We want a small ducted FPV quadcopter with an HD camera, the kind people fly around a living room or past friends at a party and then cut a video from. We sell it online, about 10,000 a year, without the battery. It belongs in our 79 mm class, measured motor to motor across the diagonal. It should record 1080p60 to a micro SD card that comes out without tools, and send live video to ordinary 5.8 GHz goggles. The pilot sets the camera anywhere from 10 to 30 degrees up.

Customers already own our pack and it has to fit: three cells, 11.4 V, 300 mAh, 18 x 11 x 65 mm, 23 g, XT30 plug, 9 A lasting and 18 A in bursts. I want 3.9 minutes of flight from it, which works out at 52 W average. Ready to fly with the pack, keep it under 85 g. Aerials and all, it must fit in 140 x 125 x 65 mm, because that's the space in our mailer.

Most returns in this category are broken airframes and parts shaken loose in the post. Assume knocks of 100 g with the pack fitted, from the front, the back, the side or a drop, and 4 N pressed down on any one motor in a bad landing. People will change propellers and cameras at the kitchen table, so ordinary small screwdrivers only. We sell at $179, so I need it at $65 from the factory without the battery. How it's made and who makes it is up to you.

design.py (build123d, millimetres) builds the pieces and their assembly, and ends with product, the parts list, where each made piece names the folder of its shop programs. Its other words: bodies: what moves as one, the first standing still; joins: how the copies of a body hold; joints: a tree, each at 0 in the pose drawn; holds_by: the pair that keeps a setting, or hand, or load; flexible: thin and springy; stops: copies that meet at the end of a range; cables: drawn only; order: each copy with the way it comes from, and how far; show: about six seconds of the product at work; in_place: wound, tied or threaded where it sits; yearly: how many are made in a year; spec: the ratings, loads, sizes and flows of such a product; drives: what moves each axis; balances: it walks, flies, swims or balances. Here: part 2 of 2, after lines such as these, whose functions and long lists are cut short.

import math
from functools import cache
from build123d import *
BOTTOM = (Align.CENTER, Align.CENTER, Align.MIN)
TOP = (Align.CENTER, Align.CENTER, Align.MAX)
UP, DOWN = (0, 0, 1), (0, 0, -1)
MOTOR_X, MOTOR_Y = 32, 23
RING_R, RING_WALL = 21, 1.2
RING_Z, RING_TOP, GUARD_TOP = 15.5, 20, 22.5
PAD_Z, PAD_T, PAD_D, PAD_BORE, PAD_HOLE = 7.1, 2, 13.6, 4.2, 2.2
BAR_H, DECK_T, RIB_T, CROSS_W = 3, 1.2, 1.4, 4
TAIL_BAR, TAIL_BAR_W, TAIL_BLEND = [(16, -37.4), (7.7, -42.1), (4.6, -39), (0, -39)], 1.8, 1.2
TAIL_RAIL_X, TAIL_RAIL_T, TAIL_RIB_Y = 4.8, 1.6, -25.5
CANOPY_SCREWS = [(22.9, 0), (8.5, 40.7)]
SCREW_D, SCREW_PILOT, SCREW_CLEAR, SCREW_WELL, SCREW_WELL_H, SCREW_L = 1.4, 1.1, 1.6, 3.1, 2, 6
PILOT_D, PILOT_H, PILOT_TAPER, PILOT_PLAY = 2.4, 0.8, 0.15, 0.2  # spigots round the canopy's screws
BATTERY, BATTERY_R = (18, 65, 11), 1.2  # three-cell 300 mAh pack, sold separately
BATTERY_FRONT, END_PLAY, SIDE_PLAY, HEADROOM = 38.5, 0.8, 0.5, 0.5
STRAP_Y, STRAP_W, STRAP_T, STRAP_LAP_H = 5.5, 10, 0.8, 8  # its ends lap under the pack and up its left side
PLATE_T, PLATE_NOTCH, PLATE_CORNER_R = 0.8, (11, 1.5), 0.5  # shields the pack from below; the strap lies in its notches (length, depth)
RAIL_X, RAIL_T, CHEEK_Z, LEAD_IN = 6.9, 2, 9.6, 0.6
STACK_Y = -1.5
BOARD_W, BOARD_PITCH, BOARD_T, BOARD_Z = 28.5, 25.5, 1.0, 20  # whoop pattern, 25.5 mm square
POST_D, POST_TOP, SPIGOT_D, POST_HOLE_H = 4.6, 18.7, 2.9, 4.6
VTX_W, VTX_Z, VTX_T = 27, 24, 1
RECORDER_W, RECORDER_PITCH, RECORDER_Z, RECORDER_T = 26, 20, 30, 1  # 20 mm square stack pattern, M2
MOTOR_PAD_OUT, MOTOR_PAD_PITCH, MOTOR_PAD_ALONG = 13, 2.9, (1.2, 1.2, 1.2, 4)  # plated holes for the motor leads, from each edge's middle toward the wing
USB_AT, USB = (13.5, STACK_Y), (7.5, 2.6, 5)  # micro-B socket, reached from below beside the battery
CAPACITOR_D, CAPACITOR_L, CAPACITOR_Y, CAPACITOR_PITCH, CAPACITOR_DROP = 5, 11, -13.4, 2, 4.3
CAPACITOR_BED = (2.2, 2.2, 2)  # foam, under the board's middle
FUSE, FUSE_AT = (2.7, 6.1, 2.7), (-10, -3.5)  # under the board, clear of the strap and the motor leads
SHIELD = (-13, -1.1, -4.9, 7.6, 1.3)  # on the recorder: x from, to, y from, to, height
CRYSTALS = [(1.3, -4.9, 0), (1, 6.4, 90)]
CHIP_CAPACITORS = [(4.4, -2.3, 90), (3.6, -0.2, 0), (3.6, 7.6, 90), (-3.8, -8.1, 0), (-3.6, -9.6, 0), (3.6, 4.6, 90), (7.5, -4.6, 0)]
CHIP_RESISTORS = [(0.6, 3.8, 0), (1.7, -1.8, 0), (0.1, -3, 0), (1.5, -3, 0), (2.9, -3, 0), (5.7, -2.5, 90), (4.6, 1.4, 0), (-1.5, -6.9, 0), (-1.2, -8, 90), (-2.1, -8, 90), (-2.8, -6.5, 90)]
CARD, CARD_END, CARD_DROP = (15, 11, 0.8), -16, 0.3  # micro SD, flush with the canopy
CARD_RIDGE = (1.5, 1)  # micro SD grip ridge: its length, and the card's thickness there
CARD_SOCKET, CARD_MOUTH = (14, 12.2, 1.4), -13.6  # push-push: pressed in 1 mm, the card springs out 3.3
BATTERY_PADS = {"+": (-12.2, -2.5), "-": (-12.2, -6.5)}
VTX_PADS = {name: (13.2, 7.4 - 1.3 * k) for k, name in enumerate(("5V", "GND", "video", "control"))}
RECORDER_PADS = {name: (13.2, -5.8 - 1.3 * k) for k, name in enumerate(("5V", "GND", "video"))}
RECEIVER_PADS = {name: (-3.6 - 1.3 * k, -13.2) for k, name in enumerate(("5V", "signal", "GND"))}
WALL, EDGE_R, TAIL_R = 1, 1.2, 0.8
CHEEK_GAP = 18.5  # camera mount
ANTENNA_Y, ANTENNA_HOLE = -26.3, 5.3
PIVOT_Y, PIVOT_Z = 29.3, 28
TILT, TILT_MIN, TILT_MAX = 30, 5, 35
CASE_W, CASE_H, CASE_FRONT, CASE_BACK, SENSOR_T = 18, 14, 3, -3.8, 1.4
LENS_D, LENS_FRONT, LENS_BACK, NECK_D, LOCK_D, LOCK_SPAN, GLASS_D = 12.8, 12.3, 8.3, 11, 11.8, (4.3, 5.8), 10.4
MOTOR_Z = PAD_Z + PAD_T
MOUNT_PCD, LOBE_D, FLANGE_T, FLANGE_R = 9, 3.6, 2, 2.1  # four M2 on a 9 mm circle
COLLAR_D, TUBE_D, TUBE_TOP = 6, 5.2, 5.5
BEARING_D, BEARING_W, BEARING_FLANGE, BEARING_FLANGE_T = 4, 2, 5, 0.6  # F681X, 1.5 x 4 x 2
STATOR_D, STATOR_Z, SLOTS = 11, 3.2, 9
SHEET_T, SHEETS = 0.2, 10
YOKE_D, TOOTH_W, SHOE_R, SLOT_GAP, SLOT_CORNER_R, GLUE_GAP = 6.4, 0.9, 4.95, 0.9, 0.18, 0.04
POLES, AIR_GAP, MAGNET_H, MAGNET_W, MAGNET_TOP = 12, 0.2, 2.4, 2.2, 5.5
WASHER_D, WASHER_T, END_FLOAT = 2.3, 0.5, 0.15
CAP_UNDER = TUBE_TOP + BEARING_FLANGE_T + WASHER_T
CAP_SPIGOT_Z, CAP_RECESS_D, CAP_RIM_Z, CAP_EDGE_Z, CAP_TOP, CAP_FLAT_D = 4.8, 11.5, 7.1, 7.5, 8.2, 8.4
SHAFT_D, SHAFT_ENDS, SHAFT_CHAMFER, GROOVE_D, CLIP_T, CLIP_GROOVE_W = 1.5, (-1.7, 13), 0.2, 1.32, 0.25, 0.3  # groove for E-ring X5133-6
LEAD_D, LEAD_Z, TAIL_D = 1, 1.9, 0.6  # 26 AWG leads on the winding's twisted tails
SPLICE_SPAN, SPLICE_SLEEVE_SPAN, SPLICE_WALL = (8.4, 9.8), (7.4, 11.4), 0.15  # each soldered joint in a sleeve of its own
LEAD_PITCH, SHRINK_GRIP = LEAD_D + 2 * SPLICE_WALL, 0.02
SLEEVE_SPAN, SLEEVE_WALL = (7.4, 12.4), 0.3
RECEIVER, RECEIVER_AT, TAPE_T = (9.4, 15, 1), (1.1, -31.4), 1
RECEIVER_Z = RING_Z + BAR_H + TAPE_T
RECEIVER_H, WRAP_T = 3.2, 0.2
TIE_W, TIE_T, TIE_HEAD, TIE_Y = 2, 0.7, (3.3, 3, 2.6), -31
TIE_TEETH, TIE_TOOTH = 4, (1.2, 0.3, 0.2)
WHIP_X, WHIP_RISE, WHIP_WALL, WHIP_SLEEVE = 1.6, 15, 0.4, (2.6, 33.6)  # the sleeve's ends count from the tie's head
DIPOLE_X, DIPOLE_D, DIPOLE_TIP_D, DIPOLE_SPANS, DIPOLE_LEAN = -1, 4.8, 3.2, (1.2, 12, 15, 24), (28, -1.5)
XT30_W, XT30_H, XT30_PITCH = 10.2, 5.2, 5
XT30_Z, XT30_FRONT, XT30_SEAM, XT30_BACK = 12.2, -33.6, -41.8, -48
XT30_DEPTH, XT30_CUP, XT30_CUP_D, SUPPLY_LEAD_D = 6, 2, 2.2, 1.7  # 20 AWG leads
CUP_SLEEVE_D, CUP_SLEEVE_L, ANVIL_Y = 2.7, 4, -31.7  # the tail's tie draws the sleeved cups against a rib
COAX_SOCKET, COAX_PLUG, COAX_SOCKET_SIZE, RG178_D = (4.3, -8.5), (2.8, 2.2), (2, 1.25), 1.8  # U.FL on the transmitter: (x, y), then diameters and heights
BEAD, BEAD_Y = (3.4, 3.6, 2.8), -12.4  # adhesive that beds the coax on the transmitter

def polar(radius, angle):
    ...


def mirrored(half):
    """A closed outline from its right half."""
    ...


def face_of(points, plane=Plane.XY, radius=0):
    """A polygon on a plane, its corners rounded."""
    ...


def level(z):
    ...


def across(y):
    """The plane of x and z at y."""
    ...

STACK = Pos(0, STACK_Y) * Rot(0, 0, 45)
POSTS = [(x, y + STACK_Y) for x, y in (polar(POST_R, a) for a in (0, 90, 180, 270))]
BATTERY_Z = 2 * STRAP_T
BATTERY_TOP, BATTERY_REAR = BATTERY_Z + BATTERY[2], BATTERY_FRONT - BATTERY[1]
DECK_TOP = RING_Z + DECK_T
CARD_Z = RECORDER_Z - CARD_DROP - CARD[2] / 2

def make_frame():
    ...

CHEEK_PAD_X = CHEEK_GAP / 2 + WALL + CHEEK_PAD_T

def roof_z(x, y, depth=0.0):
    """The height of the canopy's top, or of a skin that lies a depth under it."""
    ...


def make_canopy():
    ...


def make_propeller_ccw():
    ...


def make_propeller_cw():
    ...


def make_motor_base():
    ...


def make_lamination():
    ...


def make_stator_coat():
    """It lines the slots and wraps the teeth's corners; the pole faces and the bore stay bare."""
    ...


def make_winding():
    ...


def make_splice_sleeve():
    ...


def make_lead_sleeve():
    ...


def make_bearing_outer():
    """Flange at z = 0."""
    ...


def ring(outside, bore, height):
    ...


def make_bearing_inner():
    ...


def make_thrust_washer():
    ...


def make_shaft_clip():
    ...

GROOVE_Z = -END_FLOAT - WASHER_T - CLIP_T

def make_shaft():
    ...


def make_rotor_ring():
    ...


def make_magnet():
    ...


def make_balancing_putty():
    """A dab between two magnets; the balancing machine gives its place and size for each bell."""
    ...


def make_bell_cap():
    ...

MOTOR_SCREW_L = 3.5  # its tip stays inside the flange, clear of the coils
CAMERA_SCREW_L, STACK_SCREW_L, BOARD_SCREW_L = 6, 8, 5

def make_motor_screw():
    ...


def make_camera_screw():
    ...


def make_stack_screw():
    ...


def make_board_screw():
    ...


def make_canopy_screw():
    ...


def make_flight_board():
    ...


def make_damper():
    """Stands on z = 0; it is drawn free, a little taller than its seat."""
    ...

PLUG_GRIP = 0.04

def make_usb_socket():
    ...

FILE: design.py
def make_capacitor():
    """Lies under the board along +x, its legs bent up to z = 0."""
    with BuildPart() as part:
        with Locations((2.2, 0, -CAPACITOR_DROP)):
            Cylinder(CAPACITOR_D / 2, CAPACITOR_L, rotation=(0, 90, 0), align=BOTTOM)
        fillet(part.edges().filter_by(GeomType.CIRCLE), 0.4)
        for y in (CAPACITOR_PITCH / 2, -CAPACITOR_PITCH / 2):
            with BuildLine() as leg:
                FilletPolyline((0, y, 0), (0, y, -CAPACITOR_DROP), (2.5, y, -CAPACITOR_DROP), radius=1)
            with BuildSketch():
                with Locations((0, y)):
                    Circle(0.25)
            sweep(path=leg.wire())
            with Locations((0, y)):
                Box(1.8, 0.8, 0.3, align=TOP)
    return part.part


def make_capacitor_bed():
    with BuildPart() as part:
        Box(*CAPACITOR_BED, align=TOP)
    return part.part


def make_fuse():
    return chip(*FUSE)


NUT_H, VTX_TOP = 1, VTX_Z + VTX_T


def make_transmitter():
    with BuildPart() as part:
        with BuildSketch():
            Rectangle(VTX_W, VTX_W)
            with GridLocations(BOARD_PITCH, BOARD_PITCH, 2, 2):
                Circle(2)
                Circle(SCREW_CLEAR / 2, mode=Mode.SUBTRACT)
        extrude(amount=VTX_T)
        with GridLocations(RECORDER_PITCH, RECORDER_PITCH, 2, 2):
            Cylinder(1.7, NUT_H, align=TOP)
            Cylinder(1, 2 * VTX_T + 2 * NUT_H, mode=Mode.SUBTRACT)  # M2
        # Screening can, amplifier, button and coaxial socket
        for x, y, size in ((0, 1, (13, 12, 1.6)), (4, -9, (3, 3, 0.9)), (-10.5, 2, (2.6, 3.4, 1.4))):
            with Locations((x, y, VTX_T)):
                Box(*size, align=BOTTOM)
        with Locations((STACK.inverse() * Pos(*COAX_SOCKET, VTX_T)).position):
            Cylinder(COAX_SOCKET_SIZE[0] / 2, COAX_SOCKET_SIZE[1], align=BOTTOM)
    return part.part


def make_spacer():
    return ring(3.5, 2.2, RECORDER_Z - VTX_Z - VTX_T)


CAMERA_SOCKET, POWER_SOCKET = (3, 10.8), (10.6, -5.2)  # under the recorder
CAMERA_LOOP, CAMERA_LOOP_R = (-6, 15.8, -2.8), 4.2  # centre of the spare loop in the camera's lead, from the recorder


def make_recorder():
    with BuildPart() as part:
        with BuildSketch():
            RectangleRounded(RECORDER_W, RECORDER_W, 3)
            with GridLocations(RECORDER_PITCH, RECORDER_PITCH, 2, 2):
                Circle(1.1, mode=Mode.SUBTRACT)
        extrude(amount=RECORDER_T)
        for x, y, size in ((7.6, 1, (4, 4, 0.9)), (4.6, -10.6, (3.8, 3, 1.2)), (3, 10.6, (3, 3, 0.9))):
            with Locations((x, y, RECORDER_T)):
                Box(*size, align=BOTTOM)
        # Underneath: processor, camera socket, supply socket and the card's socket with its lead-in
        for x, y, size in ((5.5, 3, (8, 8, 1.1)), (*CAMERA_SOCKET, (8, 3, 1.9)), (*POWER_SOCKET, (3, 5, 1.9)), (CARD_MOUTH + CARD_SOCKET[0] / 2, 0, CARD_SOCKET)):
            with Locations((x, y)):
                Box(*size, align=TOP)
        with Locations((CARD_END + CARD[0] / 2, 0, -CARD_DROP)):
            Box(CARD[0], CARD[1] - PLUG_GRIP, CARD[2], align=TOP, mode=Mode.SUBTRACT)
        for x, flare in ((CARD_MOUTH, 0.2), (CARD_MOUTH + 0.5, -0.05)):
            with BuildSketch(Plane.YZ.offset(x)):
                with Locations((0, CARD_Z - RECORDER_Z)):
                    Rectangle(CARD[1] + 4 * flare, CARD[2] + 2 * flare)
        loft(mode=Mode.SUBTRACT)
    return part.part


def make_recorder_shield():
    x0, x1, y0, y1, height = SHIELD
    with BuildPart() as part:
        with BuildSketch():
            with Locations(((x0 + x1) / 2, (y0 + y1) / 2)):
                RectangleRounded(x1 - x0, y1 - y0, 0.5)
        extrude(amount=height)
        offset(amount=-0.2, openings=part.faces().sort_by(Axis.Z)[0])
    return part.part


def chip(length, width, height):
    with BuildPart() as part:
        Box(length, width, height, align=BOTTOM)
        chamfer(part.edges().group_by(Axis.Z)[-1], 0.15)
    return part.part


def make_crystal():
    return chip(3.2, 2.3, 0.8)


def make_chip_capacitor():
    return chip(1.9, 1.15, 0.8)


def make_chip_resistor():
    return chip(1, 0.55, 0.4)


def make_memory_card():
    with BuildPart() as part:
        with BuildSketch() as outline:
            RectangleRounded(CARD[0], CARD[1], 0.8)
        extrude(amount=-CARD[2])
        with BuildSketch():
            add(outline.sketch)
            with Locations((-CARD[0] / 2, 0)):
                Rectangle(CARD_RIDGE[0], CARD[1], align=(Align.MIN, Align.CENTER), mode=Mode.INTERSECT)
        extrude(amount=-CARD_RIDGE[1])
    return part.part


# ---------------------------------------------------------------- camera: the pivot is the origin, the lens looks along +y

CAMERA_THREAD_L = 4.9
LENS_THREAD, LENS_PITCH, LENS_FOOT = 8, 0.5, -1.5  # M8 x 0.5 board lens


def make_camera_case():
    with BuildPart() as part:
        with BuildSketch(across(CASE_FRONT)):
            RectangleRounded(CASE_W, CASE_H, 1.2)
        extrude(amount=CASE_FRONT - CASE_BACK)
        chamfer(part.faces().sort_by(Axis.Y)[-1].edges(), 0.6)
        Cylinder(2.4, CHEEK_GAP, rotation=(0, 90, 0))
        for side in (1, -1):
            with Locations((side * (CHEEK_GAP - CAMERA_THREAD_L) / 2, 0)):
                Cylinder(1, CAMERA_THREAD_L, rotation=(0, 90, 0), mode=Mode.SUBTRACT)  # M2
        # The lens's seat and the sensor's room
        Cylinder(LENS_THREAD / 2, 2 * CASE_H, rotation=(90, 0, 0), mode=Mode.SUBTRACT)
    return part.part


def make_camera_lens():
    neck, lock, head, glass = NECK_D / 2, LOCK_D / 2, LENS_D / 2, GLASS_D / 2
    threads = [(neck - 0.2 * (k % 2), LOCK_SPAN[1] + (LENS_BACK - LOCK_SPAN[1]) * k / 10) for k in range(11)]
    section = [(0, LENS_FOOT), (LENS_THREAD / 2, LENS_FOOT), (LENS_THREAD / 2, CASE_FRONT), (neck, CASE_FRONT), (neck, LOCK_SPAN[0]), (lock, LOCK_SPAN[0]), (lock, LOCK_SPAN[1]), *threads, (head, LENS_BACK),
               (head, LENS_FRONT - 0.3), (head - 0.3, LENS_FRONT), (glass, LENS_FRONT), (glass, LENS_FRONT - 1), (2.2, LENS_FRONT - 1), (1.5, LENS_FRONT - 2), (0, LENS_FRONT - 2)]
    with BuildPart() as part:
        revolve(face_of(section), Axis.Y)
        with BuildSketch(across(LOCK_SPAN[1])):
            with PolarLocations(lock, 36, 5):
                Circle(0.25)
        extrude(amount=LOCK_SPAN[1] - LOCK_SPAN[0], mode=Mode.SUBTRACT)
    return part.part


def make_lens_glass():
    glass = (GLASS_D - GLUE_GAP) / 2
    with BuildPart() as part:
        with BuildSketch():
            with BuildLine():
                Polyline((0, LENS_FRONT + 0.6), (0, LENS_FRONT - 1), (glass, LENS_FRONT - 1), (glass, LENS_FRONT - 0.3))
                TangentArc((0, LENS_FRONT + 0.6), (glass, LENS_FRONT - 0.3), tangent=(1, 0))
            make_face()
        revolve(axis=Axis.Y)
    return part.part


SENSOR_SOCKET = (-2, CASE_BACK - SENSOR_T - 1, -1.5)


def make_sensor_board():
    with BuildPart() as part:
        with BuildSketch(across(CASE_BACK)):
            RectangleRounded(CASE_W - 0.6, CASE_H - 0.4, 1)
        extrude(amount=SENSOR_T)
        with Locations((0, CASE_BACK + 0.4)):
            Box(6, 0.8, 4.5)
        with Locations(SENSOR_SOCKET):
            Box(6, 2, 2.5)
    return part.part


# ---------------------------------------------------------------- tail, antennas and supply

def make_receiver():
    """Its sleeve's underside is z = 0."""
    with BuildPart() as part:
        with Locations((0, 0, WRAP_T)):
            Box(*RECEIVER, align=BOTTOM)
        for x, y, size in ((0, -1, (5, 5, 0.9)), (1.6, 5, (3, 2.4, RECEIVER_H - RECEIVER[2] - 2 * WRAP_T)), (-2.4, 4.6, (2.5, 3.2, 0.8)),
                           (-1.1, -6.6, (1, 0.6, 0.5)), (0.9, -6.6, (1.4, 0.7, 0.6)), (3.2, -6.4, (2, 0.9, 0.7))):
            with Locations((x, y, WRAP_T + RECEIVER[2])):
                Box(*size, align=BOTTOM)
    return part.part


def make_receiver_sleeve():
    with BuildPart() as part:
        with BuildSketch(Plane.XZ):
            with Locations((0, RECEIVER_H / 2)):
                RectangleRounded(RECEIVER[0] + 2 * WRAP_T, RECEIVER_H, 0.4)
                Rectangle(RECEIVER[0], RECEIVER_H - 2 * WRAP_T, mode=Mode.SUBTRACT)
        extrude(amount=RECEIVER[1] / 2 + 0.3, both=True)
    return part.part


def make_foam_tape():
    with BuildPart() as part:
        Box(RECEIVER[0] - 0.6, 11, TAPE_T, align=BOTTOM)
    return part.part


def band(inside, plane, thickness=TIE_T, width=TIE_W):
    """A strap round an outline."""
    with BuildPart() as part:
        with BuildSketch(plane):
            add(inside)
            offset(amount=thickness)
            add(inside, mode=Mode.SUBTRACT)
        extrude(amount=width / 2, both=True)
    return part.part


def make_receiver_tie():
    """Round the receiver with its leads, the tail rails and the power plug's sleeved cups."""
    rail, top = TAIL_RAIL_X + TAIL_RAIL_T / 2, RECEIVER_Z + RECEIVER_H
    left, right = RECEIVER_AT[0] - RECEIVER[0] / 2 - WRAP_T, RECEIVER_AT[0] + RECEIVER[0] / 2 + WRAP_T + 0.75
    cups, under = (XT30_PITCH + CUP_SLEEVE_D) / 2, XT30_Z - CUP_SLEEVE_D / 2
    flank = [(cups - 0.7, under), (cups, XT30_Z - 0.7), (rail, RING_Z)]
    inside = [*flank, (right, RECEIVER_Z), (right, top), (left, top), (-rail, RING_Z + BAR_H), *((-x, z) for x, z in reversed(flank))]
    with BuildPart() as part:
        add(band(face_of(inside), across(TIE_Y)))
        with BuildPart():
            with Locations((-rail - 0.5, TIE_Y, top - 1.5)):
                Box(TIE_HEAD[2], TIE_HEAD[0], TIE_HEAD[1])
            fillet(edges(), 0.5)
    return part.part


WHIP = Pos(WHIP_X, TAIL_BAR[-1][1] - TAIL_BAR_W / 2 - TIE_T - TIE_HEAD[1], RING_Z + 1.9) * Rot(-WHIP_RISE, 0, 0)  # the strap leaves its head along -y


def make_antenna_tie():
    bar = TAIL_BAR[-1][1]
    inside = [(bar + s * TAIL_BAR_W / 2, z) for s, z in ((-1, RING_Z), (1, RING_Z), (1, RING_Z + BAR_H), (-1, RING_Z + BAR_H))]
    with BuildPart() as part:
        add(band(face_of(inside), Plane.YZ.offset(WHIP_X)))
        with BuildPart():
            with Locations((WHIP_X, WHIP.position.Y - 0.6, WHIP.position.Z)):
                Box(TIE_HEAD[0], TIE_HEAD[1] + 0.9, TIE_HEAD[2], align=(Align.CENTER, Align.MIN, Align.CENTER))
            fillet(edges(), 0.4)
        with Locations(WHIP):
            Box(TIE_W, WHIP_SLEEVE[1] - 2, TIE_T, align=(Align.CENTER, Align.MAX, Align.CENTER))
        with Locations(*(WHIP * Pos(0, -0.9 - 2 * k * TIE_TOOTH[1], TIE_T / 2) for k in range(TIE_TEETH))):
            Box(*TIE_TOOTH, align=TOP, mode=Mode.SUBTRACT)
    return part.part


COAX_D = 1


def make_receiver_antenna():
    over = TIE_T / 2 + COAX_D / 2
    start = (RECEIVER_AT[0] - 3.8, RECEIVER_AT[1] - RECEIVER[1] / 2 + 1.5, RECEIVER_Z + WRAP_T + RECEIVER[2] + COAX_D / 2)
    points = [start, (start[0], start[1] - 2.7, start[2]), *((WHIP * Pos(x, -y, over)).position for x, y in ((-1.6, WHIP_SLEEVE[0]), (0, WHIP_SLEEVE[0] + 6), (0, WHIP_SLEEVE[1] - 2)))]
    with BuildPart() as part:
        with BuildLine() as path:
            Polyline(*points)
        with BuildSketch(across(start[1])):
            with Locations((start[0], start[2])):
                Circle(COAX_D / 2)
        sweep(path=path.wire(), transition=Transition.RIGHT)
    return part.part


def make_antenna_sleeve():
    """Shrunk over the tie's strap and the aerial, along -y."""
    start, end = WHIP_SLEEVE
    rows = [(start, -2.4, 0.15), (start + 3, -1.6, 0.05), (start + 7, -TIE_W / 2, 0), (end - 2, -TIE_W / 2, 0), (end, -TIE_W / 2, -0.2)]
    with BuildPart() as part:
        for wall, mode in ((WHIP_WALL, Mode.ADD), (0, Mode.SUBTRACT)):
            for y, left, ease in rows if wall else rows[:3]:
                with BuildSketch(across(-y)):
                    with Locations(((left + TIE_W / 2) / 2, COAX_D / 2)):
                        RectangleRounded(TIE_W / 2 - left + 2 * (wall + ease), TIE_T + COAX_D + 2 * (wall + ease), 0.1 + 2.2 * wall)
            loft(ruled=True, mode=mode)
        with BuildSketch(across(-start)):
            Rectangle(TIE_W - 0.1, TIE_T - 0.1)
            with Locations((0, (TIE_T + COAX_D) / 2)):
                Circle(COAX_D / 2)
        extrude(amount=end - start, mode=Mode.SUBTRACT)
    return part.part


DIPOLE = Pos(DIPOLE_X, ANTENNA_Y, roof_z(0, ANTENNA_Y, WALL / 2)) * Rot(*DIPOLE_LEAN, 0)


COAX_Z = VTX_TOP + COAX_PLUG[1] - RG178_D / 2


def make_video_antenna():
    """The sleeved dipole, its stiff coax and its plug."""
    foot, shoulder, neck, tip = DIPOLE_SPANS
    thick, thin = DIPOLE_D / 2, DIPOLE_TIP_D / 2
    section = [(0, foot), (1, foot), (thick, foot + 1.5), (thick, shoulder), (thin, neck), (thin, tip), (thin - 0.5, tip), (thin - 0.5, tip - 3), (0, tip - 3)]
    root, bedded = Plane(DIPOLE).offset(foot), (COAX_SOCKET[0], BEAD_Y - BEAD[1] / 2, COAX_Z)
    with BuildPart() as sleeve:
        with BuildSketch(Plane.XZ) as sketch:
            add(face_of(section))
            fillet([v for v in sketch.vertices() if v.X >= thin and v.Y < tip], 2)
        revolve(axis=Axis.Z)
    with BuildPart() as part:
        add(DIPOLE * sleeve.part)
        with BuildLine() as path:
            Spline(root.origin, bedded, tangents=(-root.z_dir, (0, 1, 0)))
            Line(bedded, (*COAX_SOCKET, COAX_Z))
        with BuildSketch(root):
            Circle(RG178_D / 2 - 0.01)
        sweep(path=path.wire())
        with Locations((*COAX_SOCKET, VTX_TOP)):
            Cylinder(COAX_PLUG[0] / 2, COAX_PLUG[1], align=BOTTOM)
            Cylinder((COAX_SOCKET_SIZE[0] - PLUG_GRIP) / 2, COAX_SOCKET_SIZE[1], align=BOTTOM, mode=Mode.SUBTRACT)
    return part.part


def make_antenna_bead():
    """It takes the antenna's pull and sway off the plug."""
    with BuildPart() as part:
        Box(*BEAD, align=BOTTOM)
        fillet(part.edges().group_by(Axis.Z)[-1] + part.edges().filter_by(Axis.Z), 0.6)
        with Locations((0, 0, COAX_Z - VTX_TOP)):
            Cylinder(RG178_D / 2 + 0.01, BEAD[1], rotation=(90, 0, 0), mode=Mode.SUBTRACT)
    return part.part


def xt30_outline(y, inset):
    """Square on one side and round on the other, so that it mates one way only."""
    with BuildSketch(across(y)) as sketch:
        Rectangle(XT30_W - 2 * inset, XT30_H - 2 * inset)
        fillet(sketch.vertices().group_by(Axis.X)[-1], 2.3 - inset)
        fillet(sketch.vertices().group_by(Axis.X)[0], 0.9 - inset)
    return sketch.sketch.face()


def make_power_plug():
    with BuildPart() as part:
        extrude(xt30_outline(XT30_FRONT, 0), amount=XT30_FRONT - XT30_SEAM, dir=(0, -1, 0))
        extrude(xt30_outline(XT30_SEAM, 0.6), amount=XT30_DEPTH, dir=(0, 1, 0), mode=Mode.SUBTRACT)
        with Locations(*((side * XT30_PITCH / 2, XT30_FRONT, 0) for side in (1, -1))):
            Cylinder(XT30_CUP_D / 2, XT30_CUP, rotation=(-90, 0, 0), align=BOTTOM)
            Cylinder(1, XT30_FRONT - XT30_SEAM - 1, rotation=(90, 0, 0), align=BOTTOM)
    return part.part


def make_battery_plug():
    """Its leads leave downward."""
    with BuildPart() as part:
        extrude(xt30_outline(XT30_SEAM, 0), amount=XT30_SEAM - XT30_BACK, dir=(0, -1, 0))
        fillet(part.faces().sort_by(Axis.Y)[0].edges(), 0.6)
        extrude(xt30_outline(XT30_SEAM, 0.6), amount=XT30_DEPTH, dir=(0, 1, 0))
        with Locations(*((side * XT30_PITCH / 2, XT30_SEAM, 0) for side in (1, -1))):
            Cylinder(1, XT30_DEPTH, rotation=(-90, 0, 0), align=BOTTOM, mode=Mode.SUBTRACT)
    return part.part


def make_cup_sleeve():
    """Shrunk over a solder cup and its lead, along +y."""
    with BuildPart() as part:
        Cylinder(CUP_SLEEVE_D / 2, CUP_SLEEVE_L, rotation=(-90, 0, 0), align=BOTTOM)
        for diameter, length in ((XT30_CUP_D, XT30_CUP), (SUPPLY_LEAD_D, CUP_SLEEVE_L)):
            Cylinder(diameter / 2, length, rotation=(-90, 0, 0), align=BOTTOM, mode=Mode.SUBTRACT)
    return part.part


def make_battery_strap():
    """Drawn tight round plate, pack and rails; it takes a thicker or swollen pack with a shorter lap."""
    side, rail = BATTERY[0] / 2, RAIL_X + RAIL_T / 2
    with BuildSketch() as inside:
        add(face_of(mirrored([(side, BATTERY_Z - PLATE_T), (side, BATTERY_TOP - BATTERY_R), (rail, DECK_TOP)])))
        fillet(inside.vertices().group_by(Axis.Y)[0], BATTERY_R)
    with BuildPart() as part:
        add(band(inside.sketch.face(), across(STRAP_Y), 2 * STRAP_T, STRAP_W))
        with Locations((side - BATTERY_R, STRAP_Y, -PLATE_T)):
            Box(BATTERY[0] + 5, STRAP_W, BATTERY_Z + STRAP_LAP_H, align=(Align.MAX, Align.CENTER, Align.MIN), mode=Mode.INTERSECT)
        add(band(inside.sketch.face(), across(STRAP_Y), STRAP_T, STRAP_W))
    return part.part


def make_battery_plate():
    """Lies between pack and strap."""
    side, (length, depth) = BATTERY[0] / 2, PLATE_NOTCH
    front, rear = STRAP_Y + length / 2, STRAP_Y - length / 2
    half = [(side, BATTERY_FRONT), (side, front), (side - depth, front), (side - depth, rear), (side, rear), (side, BATTERY_REAR)]
    with BuildPart() as part:
        extrude(face_of(mirrored(half), level(BATTERY_Z), radius=PLATE_CORNER_R), amount=-PLATE_T)
    return part.part


def make_battery():
    with BuildPart() as part:
        Box(*BATTERY, align=(Align.CENTER, Align.MAX, Align.MIN))
        fillet(part.edges(), BATTERY_R)
    return part.part


# ---------------------------------------------------------------- places

# Name, side, end, sense of rotation, and the angles at which bell and propeller stand
ROTORS = [("front left", -1, 1, 1, 57, -4.7), ("front right", 1, 1, -1, -10, -1), ("rear right", 1, -1, 1, 120, 92), ("rear left", -1, -1, -1, 88, 90)]
STATORS = [Pos(sx * MOTOR_X, sy * MOTOR_Y, MOTOR_Z) * Rot(0, 0, math.degrees(math.atan2(-sy * MOTOR_Y, -sx * MOTOR_X))) for _, sx, sy, *_ in ROTORS]
BELLS = [Pos(sx * MOTOR_X, sy * MOTOR_Y, MOTOR_Z) * Rot(0, 0, angle) for _, sx, sy, _, angle, _ in ROTORS]
PROPELLERS = [Pos(sx * MOTOR_X, sy * MOTOR_Y, MOTOR_Z + CAP_TOP) * Rot(0, 0, angle) for _, sx, sy, _, _, angle in ROTORS]
BEARINGS = [Location(), Pos(0, 0, TUBE_TOP + BEARING_FLANGE_T) * Rot(180, 0, 0)]
BOARD, VTX, RECORDER = (STACK * Pos(0, 0, z) for z in (BOARD_Z, VTX_Z, RECORDER_Z))
MOTOR_PADS = [Pos(0, STACK_Y, BOARD_Z) * Rot(0, 0, math.degrees(math.atan2(sy, sx)) - 90) * Pos(sx * sy * along, MOTOR_PAD_OUT) for (_, sx, sy, *_), along in zip(ROTORS, MOTOR_PAD_ALONG)]
USB_PLACE, CAPACITOR_PLACE = (Pos(x, y, BOARD_Z) * Rot(0, 0, 90) for x, y in (USB_AT, (0, CAPACITOR_Y)))
CAMERA = Pos(0, PIVOT_Y, PIVOT_Z) * Rot(TILT, 0, 0)
RECEIVER_PLACE = Pos(*RECEIVER_AT, RECEIVER_Z)
XT30 = Pos(0, 0, XT30_Z)
STACK_HOLES = GridLocations(RECORDER_PITCH, RECORDER_PITCH, 2, 2).locations
GROUND = Pos(0, 0, PLATE_T)  # the battery's plate lowers the strap by its thickness

if __name__ == "__main__":
    base, lamination, winding, lead_sleeve = make_motor_base(), make_lamination(), make_winding(), make_lead_sleeve()
    outer, inner, washer, clip = make_bearing_outer(), make_bearing_inner(), make_thrust_washer(), make_shaft_clip()
    shaft, cap, rotor_ring, magnet = make_shaft(), make_bell_cap(), make_rotor_ring(), make_magnet()
    motor_screw, camera_screw, stack_screw, board_screw, canopy_screw = make_motor_screw(), make_camera_screw(), make_stack_screw(), make_board_screw(), make_canopy_screw()
    damper, spacer, crystal, chip_capacitor, chip_resistor = make_damper(), make_spacer(), make_crystal(), make_chip_capacitor(), make_chip_resistor()
    coat, putty, splice_sleeve, cup_sleeve = make_stator_coat(), make_balancing_putty(), make_splice_sleeve(), make_cup_sleeve()
    assembly = Compound(children=[
        GROUND * make_frame(),  # Frame-1
        GROUND * make_canopy(),  # Canopy-1
        *[GROUND * place * make_propeller_ccw() for place in PROPELLERS[0::2]],  # Propeller CCW
        *[GROUND * place * make_propeller_cw() for place in PROPELLERS[1::2]],  # Propeller CW
        *[GROUND * place * base for place in STATORS],  # Motor base
        *[GROUND * place * Pos(0, 0, STATOR_Z + k * SHEET_T) * lamination for place in STATORS for k in range(SHEETS)],  # Lamination
        *[GROUND * place * coat for place in STATORS],  # Stator coat
        *[GROUND * place * winding for place in STATORS],  # Winding
        *[GROUND * place * Pos(0, k * LEAD_PITCH, LEAD_Z) * splice_sleeve for place in STATORS for k in (-1, 0, 1)],  # Splice sleeve
        *[GROUND * place * lead_sleeve for place in STATORS],  # Lead sleeve
        *[GROUND * place * seat * outer for place in STATORS for seat in BEARINGS],  # Bearing outer ring
        *[GROUND * place * seat * inner for place in BELLS for seat in BEARINGS],  # Bearing inner ring
        *[GROUND * place * shaft for place in BELLS],  # Shaft
        *[GROUND * place * cap for place in BELLS],  # Bell cap
        *[GROUND * place * rotor_ring for place in BELLS],  # Rotor ring
        *[GROUND * place * Rot(0, 0, 360 / POLES * k) * magnet for place in BELLS for k in range(POLES)],  # Magnet
        *[GROUND * place * Rot(0, 0, 180 / POLES) * putty for place in BELLS],  # Balancing putty
        *[GROUND * place * Pos(0, 0, z) * washer for place in BELLS for z in (GROOVE_Z + CLIP_T, CAP_UNDER - WASHER_T)],  # Thrust washer
        *[GROUND * place * Pos(0, 0, GROOVE_Z) * clip for place in BELLS],  # Shaft clip
        *[GROUND * place * Pos(*polar(MOUNT_PCD / 2, 45 + 90 * k), -PAD_T) * Rot(180, 0, 0) * motor_screw for place in STATORS for k in range(4)],  # Motor screw
        GROUND * BOARD * make_flight_board(),  # Flight board-1
        *[GROUND * Pos(x, y, POST_TOP) * damper for x, y in POSTS],  # Damper
        GROUND * USB_PLACE * make_usb_socket(),  # USB socket-1
        GROUND * CAPACITOR_PLACE * make_capacitor(),  # Capacitor-1
        GROUND * BOARD * make_capacitor_bed(),  # Capacitor bed-1
        GROUND * Pos(*FUSE_AT, BOARD_Z) * Rot(180, 0, 0) * make_fuse(),  # Fuse-1
        GROUND * VTX * make_transmitter(),  # Transmitter-1
        *[GROUND * Pos(x, y, VTX_Z + VTX_T) * board_screw for x, y in POSTS],  # Board screw
        *[GROUND * VTX * hole * Pos(0, 0, VTX_T) * spacer for hole in STACK_HOLES],  # Spacer
        GROUND * RECORDER * make_recorder(),  # Recorder-1
        GROUND * RECORDER * Pos(0, 0, RECORDER_T) * make_recorder_shield(),  # Recorder shield-1
        *[GROUND * RECORDER * Pos(x, y, RECORDER_T) * Rot(0, 0, angle) * crystal for x, y, angle in CRYSTALS],  # Recorder crystal
        *[GROUND * RECORDER * Pos(x, y, RECORDER_T) * Rot(0, 0, angle) * chip_capacitor for x, y, angle in CHIP_CAPACITORS],  # Recorder capacitor
        *[GROUND * RECORDER * Pos(x, y, RECORDER_T) * Rot(0, 0, angle) * chip_resistor for x, y, angle in CHIP_RESISTORS],  # Recorder resistor
        GROUND * RECORDER * Pos(CARD_END + CARD[0] / 2, 0, -CARD_DROP) * make_memory_card(),  # Memory card-1
        *[GROUND * RECORDER * hole * Pos(0, 0, RECORDER_T) * stack_screw for hole in STACK_HOLES],  # Stack screw
        GROUND * CAMERA * make_camera_case(),  # Camera case-1
        GROUND * CAMERA * make_camera_lens(),  # Camera lens-1
        GROUND * CAMERA * make_lens_glass(),  # Lens glass-1
        GROUND * CAMERA * make_sensor_board(),  # Sensor board-1
        *[GROUND * CAMERA * Pos(side * CHEEK_PAD_X, 0) * Rot(0, side * 90, 0) * camera_screw for side in (1, -1)],  # Camera screw
        *[GROUND * Pos(side * x, y, RING_Z + SCREW_WELL_H) * Rot(180, 0, 0) * canopy_screw for x, y in CANOPY_SCREWS for side in (1, -1)],  # Canopy screw
        GROUND * make_video_antenna(),  # Video antenna-1
        GROUND * Pos(COAX_SOCKET[0], BEAD_Y, VTX_TOP) * make_antenna_bead(),  # Antenna bead-1
        GROUND * Pos(RECEIVER_AT[0], RECEIVER_AT[1] + 1, RING_Z + BAR_H) * make_foam_tape(),  # Foam tape-1
        GROUND * RECEIVER_PLACE * make_receiver(),  # Receiver-1
        GROUND * RECEIVER_PLACE * make_receiver_sleeve(),  # Receiver sleeve-1
        GROUND * make_receiver_antenna(),  # Receiver antenna-1
        GROUND * make_receiver_tie(),  # Receiver tie-1
        GROUND * make_antenna_tie(),  # Antenna tie-1
        GROUND * WHIP * make_antenna_sleeve(),  # Antenna sleeve-1
        GROUND * XT30 * make_power_plug(),  # Power plug-1
        GROUND * XT30 * make_battery_plug(),  # Battery plug-1
        *[GROUND * XT30 * Pos(side * XT30_PITCH / 2, XT30_FRONT) * cup_sleeve for side in (-1, 1)],  # Cup sleeve
        GROUND * make_battery_strap(),  # Battery strap-1
        GROUND * Pos(0, BATTERY_FRONT, BATTERY_Z) * make_battery(),  # Battery-1
        GROUND * make_battery_plate(),  # Battery plate-1
    ])


# ---------------------------------------------------------------- leads

def at(place, x=0, y=0, z=0):
    return (place * Pos(x, y, z)).position


def way(place, x=0, y=0, z=0):
    return at(place, x, y, z) - place.position


INSULATION = {"red": "#d8351f", "black": "#18181a", "yellow": "#e6d32a", "white": "#e8e8e8", "blue": "#5f95d6"}


def cable(diameter, colour, *stops, first="frame"):
    """A lead through stops (point, direction); where a stop is a bare point, it heads from the one before to the one after."""
    stops = [tuple(stop) for stop in stops]
    points = [Vector(stop[0] if len(stop) == 2 else stop) for stop in stops]
    through = []
    for k, stop in enumerate(stops):
        heading = Vector(stop[1]) if len(stop) == 2 else (points[k + 1] - points[k]).normalized() + (points[k] - points[k - 1]).normalized()
        through.append([first if k == 0 else "frame", [round(v, 2) for v in points[k] + GROUND.position], [round(v, 3) for v in heading.normalized()]])
    return {"d": diameter, "finish": f"{INSULATION[colour]} plastic", "through": through}


def motor_leads():
    """They pass under the ring, rise through the board's plated holes and are soldered on top."""
    leads = []
    for (_, sx, sy, *_), stator, pads in zip(ROTORS, STATORS, MOTOR_PADS):
        for k in (-1, 0, 1):
            y, along = k * LEAD_PITCH, k * MOTOR_PAD_PITCH
            hole, rising = at(pads, along), at(pads, along, 2 + 0.2 * sy, -3.3)
            under_ring = at(stator, RING_R + 0.9, y, LEAD_Z + 2.1)
            under_ring += way(stator, y=0.4 * (rising - under_ring).dot(way(stator, y=1)))
            leads.append(cable(LEAD_D, "black", (at(stator, SPLICE_SPAN[1], y, LEAD_Z), way(stator, 1)), (at(stator, SLEEVE_SPAN[1], y, LEAD_Z), way(stator, 1)),
                               at(stator, 16.4, y, LEAD_Z + 0.75), under_ring, rising, (hole, UP)))
    return leads

def signal_leads():
    leads, thin, out, back = [], 0.6, way(BOARD, 1), way(BOARD, -1)
    on_pad = BOARD_T + thin / 2
    for (x, y), colour in zip(VTX_PADS.values(), ("red", "black", "yellow", "white")):
        top = VTX_Z - BOARD_Z + VTX_T + thin / 2
        leads.append(cable(thin, colour, (at(BOARD, x, y, on_pad), out), (at(BOARD, x + 2, y, (on_pad + top) / 2), UP), (at(BOARD, x, y, top), back)))
    for k, ((x, y), colour) in enumerate(zip(RECORDER_PADS.values(), ("red", "black", "yellow"))):
        end = at(RECORDER, POWER_SOCKET[0] + 1.5, POWER_SOCKET[1] + 1.25 * (1 - k), -1)
        leads.append(cable(thin, colour, (at(BOARD, x, y, on_pad), out), (at(BOARD, x + 2.2, y, on_pad + 2.4), UP), (at(BOARD, x + 2, y + 0.5, on_pad + 5), UP), (end, back)))
    rear = RECEIVER_AT[1] - RECEIVER[1] / 2
    side, top = RECEIVER_AT[0] + RECEIVER[0] / 2 + WRAP_T + 0.38, RECEIVER_Z + WRAP_T + RECEIVER[2] + 0.35
    for k, ((x, y), colour, z, end) in enumerate(zip(RECEIVER_PADS.values(), ("red", "yellow", "black"), (21.5, 22.25, 20.7), (0.6, 2, -0.7))):
        leads.append(cable(0.7, colour, (at(BOARD, x, y, BOARD_T + 0.35), way(BOARD, -0.5, -1, 0.2)), (9.7 - 0.8 * k, -16.6 - 0.7 * k, 22.1), (8.1 - 0.5 * k, -21.8, z + 0.3),
                           ((side, TIE_Y + 2, z), (0, -1, 0)), ((side, rear - 0.6, z), (0, -1, 0)), (((side + end) / 2, rear - 0.6 - (side - end) / 2, (z + top) / 2), (-1, 0, 0)),
                           ((end, rear - 0.6, top), (0, 1, 0)), ((end, rear + 0.8, top), (0, 1, 0))))
    return leads


def supply_leads():
    thick, half = SUPPLY_LEAD_D, XT30_PITCH / 2
    plus, minus = (at(BOARD, *BATTERY_PADS[pole], BOARD_T + thick / 2) for pole in "+-")
    red, black = ([(at(XT30, x, XT30_FRONT + length), (0, 1, 0)) for length in (XT30_CUP, CUP_SLEEVE_L)] for x in (-half, half))
    leads = [cable(thick, "red", *red, (-3.3, -26, 13.4), (-7.2, -24.9, 14.9), (-8.6, -23.2, 18.6), (-9.3, -19, 21.4), (-9.4, -15, 22), (plus, (1, 1, 0))),
             cable(thick, "black", *black, (1.2, -25.6, 13.6), (-2.6, -23, 14.3), (-6.4, -22.6, 15), (-6.6, -22.1, 19.3), (-6.2, -18, 21.9), (minus, (0.6, 1, 0)))]
    # The pack's leads cross over, which leaves slack to draw the plug
    for side, colour, low in ((-1, "red", 4.4), (1, "black", 2.6)):
        start = at(XT30, side * half, XT30_BACK + 2, -XT30_H / 2)
        leads.append(cable(thick, colour, (start, DOWN), ((start.X, start.Y + 4.6, low), (-0.5 * side, 1, 0)), ((-side * 4, start.Y + 11.6, low), (0, 1, 0)), ((start.X, BATTERY_REAR, low + 1), (0, 1, 0))))
    return leads


def camera_lead():
    """Its loop lies between the stack and the left flank, and lets the canopy pass over the antenna with the camera plugged in."""
    x, y, z = CAMERA_LOOP
    loop = [(at(RECORDER, x + along * CAMERA_LOOP_R, y, z + up * CAMERA_LOOP_R), way(RECORDER, up, 0, -along)) for along, up in ((0, -1), (-1, 0), (0, 1))]
    return cable(1.3, "blue", (at(CAMERA, *SENSOR_SOCKET) + way(CAMERA, y=-1), way(CAMERA, -0.5, -1)), (-6.6, 18.2, 22.5), *loop,
                 (at(RECORDER, CAMERA_SOCKET[0] - CAMERA_LOOP_R, y + 0.3, 0.3), way(RECORDER, 1, 0, -0.4)),
                 (at(RECORDER, CAMERA_SOCKET[0], CAMERA_SOCKET[1] + 1.5, -1), way(RECORDER, 0.2, -1)), first="camera")


# ---------------------------------------------------------------- product

def copies(name, group, count=1):
    """The copies of a piece in one motor."""
    return [f"{name}-{group * count + k + 1}" for k in range(count)]


def propeller(k):
    return f"Propeller {'CW' if k % 2 else 'CCW'}-{k // 2 + 1}"


def male(length):
    return [{"male": True, "d": 2, "pitch": 0.4, "from": [0, 0, 0], "to": [0, 0, -length]}]


def female(start, end):
    return {"male": False, "d": 2, "pitch": 0.4, "from": list(start), "to": list(end)}


def lens_thread(is_male, end):
    return {"male": is_male, "d": LENS_THREAD, "pitch": LENS_PITCH, "from": [0, CASE_FRONT, 0], "to": [0, end, 0]}


def put(names, direction=UP, travel=12):
    return {"put": [names] if isinstance(names, str) else names, "from": [round(v, 4) for v in Vector(direction).normalized()], "travel": travel}


def motor_joins(k):
    (base,), (shaft,), (cap,), (ring_,), (coat_,), (coils,) = (copies(name, k) for name in ("Motor base", "Shaft", "Bell cap", "Rotor ring", "Stator coat", "Winding"))
    sheets = copies("Lamination", k, SHEETS)
    return [*([sheet, base, "glue"] for sheet in sheets), *([sheet, coat_, "glue"] for sheet in sheets), *([outer_, base, "press"] for outer_ in copies("Bearing outer ring", k, 2)),
            *([part, ring_, "glue"] for part in (*copies("Magnet", k, POLES), *copies("Balancing putty", k))), [ring_, cap, "glue"], [shaft, cap, "press"], [propeller(k), shaft, "press"],
            [coils, coat_, "tie"], [copies("Shaft clip", k)[0], shaft, "snap"],
            *([sleeve, coils, "press"] for sleeve in copies("Splice sleeve", k, 3))]  # shrunk on with heat


def motor_steps(k):
    outers, inners, washers = (copies(name, k, 2) for name in ("Bearing outer ring", "Bearing inner ring", "Thrust washer"))
    name, (first, *sheets), outward = ROTORS[k][0], copies("Lamination", k, SHEETS), way(STATORS[k], 1)
    # The sheets are stacked and bonded on a mandrel whose blades line up their slots; the stack is then coated and wound
    stator = {"group": f"{name} stator", "steps": [{"put": [first]}, *(put(sheet) for sheet in sheets), {"put": copies("Stator coat", k), "in_place": "poured"}, {"put": copies("Winding", k), "in_place": "wound"},
                                                   *(put(sleeve, outward, 5) for sleeve in copies("Splice sleeve", k, 3)), put(copies("Lead sleeve", k), outward, 5)]}
    # The shaft is pressed in to a stop in the press tool, measured from its groove; the finished bell is balanced to 2 mg mm
    bell = {"group": f"{name} bell", "steps": [{"put": copies("Bell cap", k)}, put(copies("Shaft", k), DOWN), put(copies("Rotor ring", k), DOWN), put(copies("Magnet", k, POLES), DOWN),
                                               {"put": copies("Balancing putty", k), "in_place": "poured"}, put(washers[1], DOWN)]}
    return [{"group": f"{name} motor", "steps": [
        {"put": copies("Motor base", k)}, put([outers[0], inners[0]], DOWN), put([outers[1], inners[1]]), stator, put(f"@{name} stator"),
        bell, put(f"@{name} bell"), put(washers[0], DOWN, 4), put(copies("Shaft clip", k), way(BELLS[k], -1), 8)]},
        put(f"@{name} motor", travel=20), put(copies("Motor screw", k, 4), DOWN, 8)]


PROPELLER = "four-blade propeller 1636, 40 mm, push fit on a 1.5 mm shaft"
BEARING = "flanged ball bearing F681XZZ 1.5 x 4 x 2"
CAMERA_HEAD = "HD camera head, 2 MP 1/2.7 inch CMOS, 1.8 mm lens"
RECORDER_UNIT = "1080p60 recorder board 26 x 26 with push-push card socket, 5 V 1.9 W"
RECEIVER_UNIT = "2.4 GHz SBUS receiver 5 V 0.15 W with aerial"
RECORDER_PARTS = ["Recorder shield-1", *copies("Recorder crystal", 0, len(CRYSTALS)), *copies("Recorder capacitor", 0, len(CHIP_CAPACITORS)), *copies("Recorder resistor", 0, len(CHIP_RESISTORS))]
CAMERA_PARTS = ["Camera case-1", "Camera lens-1", "Lens glass-1", "Sensor board-1"]

# Drive. The propeller's load and the resistances are estimates
KV, MOTOR_OHMS = 10000, 0.29  # rpm per volt; between two leads, with the bridge
PROP_AMPS, PROP_RPM = 4, 55000  # one point of the propeller's square law, at about 0.65 N
PACK_VOLTS, PACK_OHMS = 13.05, 0.09  # fully charged
OUTPUT_LIMIT = 0.7  # the firmware's cap on each motor's duty, which keeps the pack within its 18 A


def full_throttle(duty):
    """Rpm and phase current with all four motors at one duty, on a full pack."""
    square = (MOTOR_OHMS + len(ROTORS) * PACK_OHMS * duty ** 2) * PROP_AMPS / PROP_RPM ** 2
    rpm = (math.sqrt(1 / KV ** 2 + 4 * square * duty * PACK_VOLTS) - 1 / KV) / (2 * square)
    return round(rpm, -3), round(PROP_AMPS * (rpm / PROP_RPM) ** 2, 1)


TORQUE_PER_AMP, RATED_AMPS = 0.00095, 2.5  # N m / A
LOADED_RPM, PEAK_AMPS = full_throttle(OUTPUT_LIMIT)  # 65,000 rpm and 5.6 A

product = {
    "name": "Ducted FPV cinewhoop quadcopter, 79 mm",
    "yearly": 10000,
    "balances": True,
    "pieces": {
        "Frame": {"folder": "frame", "material": "PP", "finish": "#d9dbe3 plastic"},
        "Canopy": {"folder": "canopy", "material": "PP", "finish": "milky white clear"},
        "Propeller CCW": {"bought": f"{PROPELLER}, anticlockwise", "material": "PC", "finish": "clear", "grams": 0.5},
        "Propeller CW": {"bought": f"{PROPELLER}, clockwise", "material": "PC", "finish": "clear", "grams": 0.5},
        "Motor base": {"folder": "motor_base", "material": "aluminium 7075-T6", "finish": "aluminium"},
        "Lamination": {"folder": "lamination", "material": "electrical steel M270-35A", "finish": "steel"},
        "Shaft": {"folder": "shaft", "material": "stainless steel 420", "finish": "stainless steel"},
        "Bell cap": {"folder": "bell_cap", "material": "aluminium 6061-T6", "finish": "aluminium"},
        "Rotor ring": {"folder": "rotor_ring", "material": "free-cutting steel 11SMnPb30", "finish": "nickel"},
        "Flight board": {"folder": "flight_board", "material": "FR4", "finish": "black plastic"},
        "Battery plate": {"folder": "battery_plate", "material": "FR4", "finish": "black plastic"},
        "Damper": {"folder": "damper", "material": "silicone", "finish": "black rubber"},
        "Winding": {"bought": "enamelled copper wire 0.25, class 200, nine coils, 10,000 rpm/V 11.4 V", "material": "copper", "finish": "copper", "grams": 0.45},
        "Stator coat": {"bought": "insulating epoxy resin, class 180, coated 0.1 thick", "material": "resin", "finish": "#35521f plastic", "grams": 0.02},
        "Balancing putty": {"bought": "two-part epoxy resin putty for balancing", "material": "resin", "finish": "#4d7fb8 plastic", "grams": 0.001},
        "Magnet": {"bought": "neodymium arc magnet N52H, 120 C, 2.2 x 2.4 x 0.8", "material": "neodymium", "finish": "nickel", "grams": 0.03},
        "Bearing outer ring": {"bought": BEARING, "material": "steel", "finish": "steel", "grams": 0.09},
        "Bearing inner ring": {"bought": BEARING, "material": "steel", "finish": "steel", "grams": 0.03},
        "Thrust washer": {"bought": "brass washer 1.5 x 2.3 x 0.5", "material": "brass", "finish": "brass", "grams": 0.01},
        "Shaft clip": {"bought": "E-clip X5133-6 for a 1.32 groove", "material": "spring steel", "finish": "blackened steel", "grams": 0.01},
        "Splice sleeve": {"bought": "heat-shrink sleeve 1.5 x 4", "material": "rubber", "finish": "black rubber", "grams": 0.003},
        "Cup sleeve": {"bought": "heat-shrink sleeve 3 x 4", "material": "rubber", "finish": "black rubber", "grams": 0.015},
        "Lead sleeve": {"bought": "heat-shrink sleeve 4 x 5", "material": "rubber", "finish": "black rubber", "grams": 0.03},
        "Motor screw": {"bought": "thin pan head screw M2x3.5 with thread-lock patch", "material": "steel", "finish": "nickel", "grams": 0.13, "threads": male(MOTOR_SCREW_L)},
        "Camera screw": {"bought": "button head screw M2x6 with nylon patch", "material": "steel", "finish": "nickel", "grams": 0.2, "threads": male(CAMERA_SCREW_L)},
        "Stack screw": {"bought": "nylon pan head screw M2x8", "material": "PA6", "finish": "white plastic", "grams": 0.04, "threads": male(STACK_SCREW_L)},
        "Board screw": {"bought": "TAPPING 1.4x5"},
        "Canopy screw": {"bought": "TAPPING 1.4x6"},
        "Spacer": {"bought": "nylon spacer 2.2 x 3.5 x 5", "material": "PA6", "finish": "white plastic", "grams": 0.03},
        "USB socket": {"bought": "USB micro-B socket, upright", "material": "steel", "finish": "stainless steel", "grams": 0.25},
        "Capacitor": {"bought": "low-ESR electrolytic capacitor 100 uF 25 V, 5 x 11", "material": "aluminium", "finish": "black plastic", "grams": 0.4},
        "Capacitor bed": {"bought": "double-sided foam tape 2 mm", "material": "foam", "finish": "black foam", "grams": 0.005},
        "Fuse": {"bought": "surface-mount fuse 15 A 24 V, 6.1 x 2.7 x 2.7, breaks 150 A", "material": "ceramic", "finish": "white plastic", "grams": 0.12},
        "Transmitter": {"bought": "5.8 GHz video transmitter 25 to 200 mW, 5 V 1.2 W", "material": "FR4", "finish": "black plastic", "grams": 3,
                        "threads": [female((hole.position.X, hole.position.Y, VTX_T), (hole.position.X, hole.position.Y, -NUT_H)) for hole in STACK_HOLES]},
        "Recorder": {"bought": RECORDER_UNIT, "material": "FR4", "finish": "black plastic", "grams": 3.8},
        "Recorder shield": {"bought": RECORDER_UNIT, "material": "steel", "finish": "stainless steel", "grams": 0.3},
        "Recorder crystal": {"bought": RECORDER_UNIT, "material": "steel", "finish": "gold", "grams": 0.02},
        "Recorder capacitor": {"bought": RECORDER_UNIT, "material": "ceramic", "finish": "#b9b2a4 plastic", "grams": 0.005},
        "Recorder resistor": {"bought": RECORDER_UNIT, "material": "ceramic", "finish": "#8f8f94 plastic", "grams": 0.001},
        "Memory card": {"bought": "micro SD card", "material": "ABS", "finish": "black plastic", "grams": 0.25},
        "Camera case": {"bought": CAMERA_HEAD, "material": "ABS", "finish": "black plastic", "grams": 1.3,
                        "threads": [female((side * CHEEK_GAP / 2, 0, 0), (side * (CHEEK_GAP / 2 - CAMERA_THREAD_L), 0, 0)) for side in (1, -1)] + [lens_thread(False, CASE_BACK)]},
        "Camera lens": {"bought": CAMERA_HEAD, "material": "ABS", "finish": "black plastic", "grams": 2, "threads": [lens_thread(True, LENS_FOOT)]},
        "Lens glass": {"bought": CAMERA_HEAD, "material": "glass", "finish": "clear", "grams": 0.3},
        "Sensor board": {"bought": CAMERA_HEAD, "material": "FR4", "finish": "#9a9c8e plastic", "grams": 0.9},
        "Video antenna": {"bought": "5.8 GHz sleeved dipole antenna on RG178 coax with U.FL plug", "material": "rubber", "finish": "black rubber", "grams": 1.1},
        "Antenna bead": {"bought": "tough epoxy resin for staking wires", "material": "resin", "finish": "black plastic", "grams": 0.03},
        "Receiver": {"bought": RECEIVER_UNIT, "material": "FR4", "finish": "#c62828 plastic", "grams": 0.9},
        "Receiver sleeve": {"bought": RECEIVER_UNIT, "material": "PET", "finish": "clear", "grams": 0.1},
        "Receiver antenna": {"bought": RECEIVER_UNIT, "material": "copper", "finish": "dark grey plastic", "flexible": True, "grams": 0.15},
        "Foam tape": {"bought": "self-adhesive foam tape 1 mm", "material": "foam", "finish": "black foam", "grams": 0.03},
        "Receiver tie": {"bought": "cable tie 2 x 60", "material": "PA6", "finish": "black plastic", "flexible": True, "grams": 0.08},
        "Antenna tie": {"bought": "cable tie 2 x 80", "material": "PA6", "finish": "black plastic", "flexible": True, "grams": 0.1},
        "Antenna sleeve": {"bought": "heat-shrink sleeve 3 x 31", "material": "rubber", "finish": "black rubber", "grams": 0.13},
        "Power plug": {"bought": "XT30 plug, male, 15 A lasting, 30 A in bursts", "material": "PA6", "finish": "#e0a010 plastic", "grams": 0.8},
        "Battery plug": {"bought": "XT30 plug, female, 15 A lasting, 30 A in bursts", "material": "PA6", "finish": "#e0a010 plastic", "grams": 0.9},
        "Battery strap": {"bought": "hook-and-loop battery strap 10 x 100", "material": "fabric", "finish": "black fabric", "grams": 0.4},
        "Battery": {"bought": "3S lithium polymer battery 11.4 V 300 mAh 30C, 60C in bursts", "material": "PET", "finish": "#9a9ca3 plastic", "grams": 22},  # without its balance lead
    },
    "bodies": {
        "frame": ["Frame-1"],
        "camera": [*CAMERA_PARTS, "Camera screw-1", "Camera screw-2"],
        **{f"{name} rotor": [propeller(k), *(copy for piece, count in (("Shaft", 1), ("Bell cap", 1), ("Rotor ring", 1), ("Magnet", POLES), ("Balancing putty", 1), ("Bearing inner ring", 2), ("Thrust washer", 2), ("Shaft clip", 1))
                                            for copy in copies(piece, k, count))] for k, (name, *_) in enumerate(ROTORS)},
    },
    "joins": [
        *(join for k in range(4) for join in motor_joins(k)),
        ["USB socket-1", "Flight board-1", "solder"], ["Fuse-1", "Flight board-1", "solder"], ["Capacitor-1", "Flight board-1", "solder"], ["Capacitor bed-1", "Flight board-1", "glue"], ["Capacitor bed-1", "Capacitor-1", "glue"],
        ["Foam tape-1", "Receiver sleeve-1", "glue"], ["Receiver tie-1", "Receiver sleeve-1", "tie"], ["Receiver tie-1", "Frame-1", "tie"], ["Antenna tie-1", "Frame-1", "tie"],
        *(["Receiver tie-1", sleeve, "tie"] for sleeve in copies("Cup sleeve", 0, 2)),
        ["Antenna sleeve-1", "Antenna tie-1", "press"],  # shrunk on with heat
        ["Battery plug-1", "Power plug-1", "press"], ["Memory card-1", "Recorder-1", "press"], ["Video antenna-1", "Transmitter-1", "press"],  # sprung contacts, parted by hand
        ["Antenna bead-1", "Video antenna-1", "glue"], ["Antenna bead-1", "Transmitter-1", "glue"],
        ["Battery strap-1", "Frame-1", "tie"], ["Battery strap-1", "Battery-1", "tie"], ["Battery strap-1", "Battery plate-1", "tie"],
        ["Lens glass-1", "Camera lens-1", "glue"], ["Sensor board-1", "Camera case-1", "glue"],
        *([part, "Recorder-1", "solder"] for part in RECORDER_PARTS),
    ],
    "joints": [
        *({"name": name, "type": "hinge", "on": "frame", "moves": f"{name} rotor", "at": [sx * MOTOR_X, sy * MOTOR_Y, MOTOR_Z + PLATE_T], "axis": [0, 0, sense]} for name, sx, sy, sense, *_ in ROTORS),
        {"name": "camera tilt", "type": "hinge", "on": "frame", "moves": "camera", "at": [0, PIVOT_Y, PIVOT_Z + PLATE_T], "axis": [1, 0, 0], "range": [TILT_MIN - TILT, TILT_MAX - TILT],
         "holds_by": ["Canopy-1", "Camera case-1"]},
    ],
    "stops": [{"joint": "camera tilt", "at": TILT_MIN - TILT, "between": ["Camera lens-1", "Frame-1"]}, {"joint": "camera tilt", "at": TILT_MAX - TILT, "between": ["Camera lens-1", "Canopy-1"]}],
    "drives": [{"joint": name, "by": [f"Winding-{k + 1}", f"Rotor ring-{k + 1}"], "rated": TORQUE_PER_AMP * RATED_AMPS, "peak": TORQUE_PER_AMP * PEAK_AMPS, "speed": LOADED_RPM * 6}
               for k, (name, *_) in enumerate(ROTORS)],
    # Rails
    #   11.4 V, 4.5 A in hover, 16 A at full throttle (the pack gives 9 A lasting and 18 A in bursts): battery -> XT30 -> 20 AWG leads -> 15 A fuse -> shunt -> four bridges and their gate drivers.
    #   5 V 2 A, 0.8 A drawn: the flight board's step-down converter -> recorder with camera (0.38 A), transmitter (0.24 A) and, through a diode, the logic rail.
    #   Logic rail 4.7 V, 0.18 A drawn, from the converter or from USB, each through its own diode: receiver (0.03 A), overlay chip (0.06 A), 3.3 V regulator.
    #   3.3 V 0.2 A, 0.09 A drawn: processor, gyro and the four motor controllers.
    # Each motor (5.6 A peak): its own controller, gate driver and bridge of 12 A FETs -> three soldered 26 AWG leads. Back EMF stands for an encoder, and the bridge brakes.
    # Without the firmware's cap a motor would take 8.1 A: within the FETs' rating, but too much for the pack.
    # The pack has no fuse or cut-out and is charged away from the aircraft; the board measures its volts and amps and warns the pilot on the video.
    # Camera: blue bundle -> recorder -> yellow lead -> overlay chip -> yellow lead -> transmitter -> coax -> dipole. Receiver: red, yellow and black leads.
    # There is no stop button: the radio's arming switch or a lost signal stops the bridges, and the XT30 isolates the aircraft.
    "cables": [*supply_leads(), *motor_leads(), *signal_leads(), camera_lead()],
    "order": [
        {"put": ["Frame-1"]},
        *(step for k in range(4) for step in motor_steps(k)),
        {"group": "flight board", "steps": [{"put": ["Flight board-1"]}, put("Capacitor bed-1", DOWN), put(["USB socket-1", "Capacitor-1", "Fuse-1"], DOWN), put(copies("Damper", 0, 4), DOWN, 6)]},
        put("@flight board", travel=15),  # the motor and supply leads are soldered into its holes from above
        {"group": "power lead", "steps": [{"put": ["Power plug-1"]}, put(copies("Cup sleeve", 0, 2), (0, 1, 0), 5)]}, put("@power lead", (0, -1, 0), 12),
        put("Transmitter-1"), put(copies("Board screw", 0, 4)), put(copies("Spacer", 0, 4)),
        {"put": ["Antenna tie-1"], "in_place": "tied"}, put("Foam tape-1"), put(["Receiver-1", "Receiver sleeve-1", "Receiver antenna-1"]),
        {"put": ["Receiver tie-1"], "in_place": "tied"}, put("Antenna sleeve-1", way(WHIP, y=-1), 32),
        put("Video antenna-1"), {"put": ["Antenna bead-1"], "in_place": "poured"},
        put(["Recorder-1", *RECORDER_PARTS]), put(copies("Stack screw", 0, 4)),
        {"group": "canopy", "steps": [{"put": ["Canopy-1"]}, put(CAMERA_PARTS, DOWN, 25), put("Camera screw-1", (1, 0, 0), 8), put("Camera screw-2", (-1, 0, 0), 8)]},
        {"put": ["@canopy"], "path": [[0, 0, 2 * PILOT_H], [round(v, 2) for v in way(DIPOLE, z=DIPOLE_SPANS[-1] + 2)]]},  # threaded over the antenna, then down onto its spigots
        put(copies("Canopy screw", 0, 4), DOWN), put("Memory card-1", way(RECORDER, -1), 16),
        put([propeller(k) for k in range(4)]),
        put("Battery-1", DOWN, 15), put("Battery plate-1", DOWN, 15), {"put": ["Battery strap-1"], "in_place": "threaded"}, put("Battery plug-1", (0, -1, 0), 8),
    ],
    "show": [
        {"move": {"camera tilt": TILT_MIN - TILT}, "seconds": 0.8}, {"move": {"camera tilt": 0}, "seconds": 0.8},
        {"move": {name: 540 for name, *_ in ROTORS}, "seconds": 1.5},
        {"move": {name: 3600 for name, *_ in ROTORS}, "seconds": 3, "steady": True},
    ],
    "spec": {"grams": 75, "size": [110, 122, None], "volts": 11.4, "watts": 52, "run_hours": 0.065,  # 52 g and the 23 g battery
             "loads": [*({"on": "Battery-1", "newtons": 24, "way": knock} for knock in ([0, 1, 0], [0, -1, 0], [1, 0, 0], [0, 0, -1])),  # knocks of 100 g
                       {"on": "Motor base-1", "newtons": 4, "way": [0, 0, -1]}]},
}
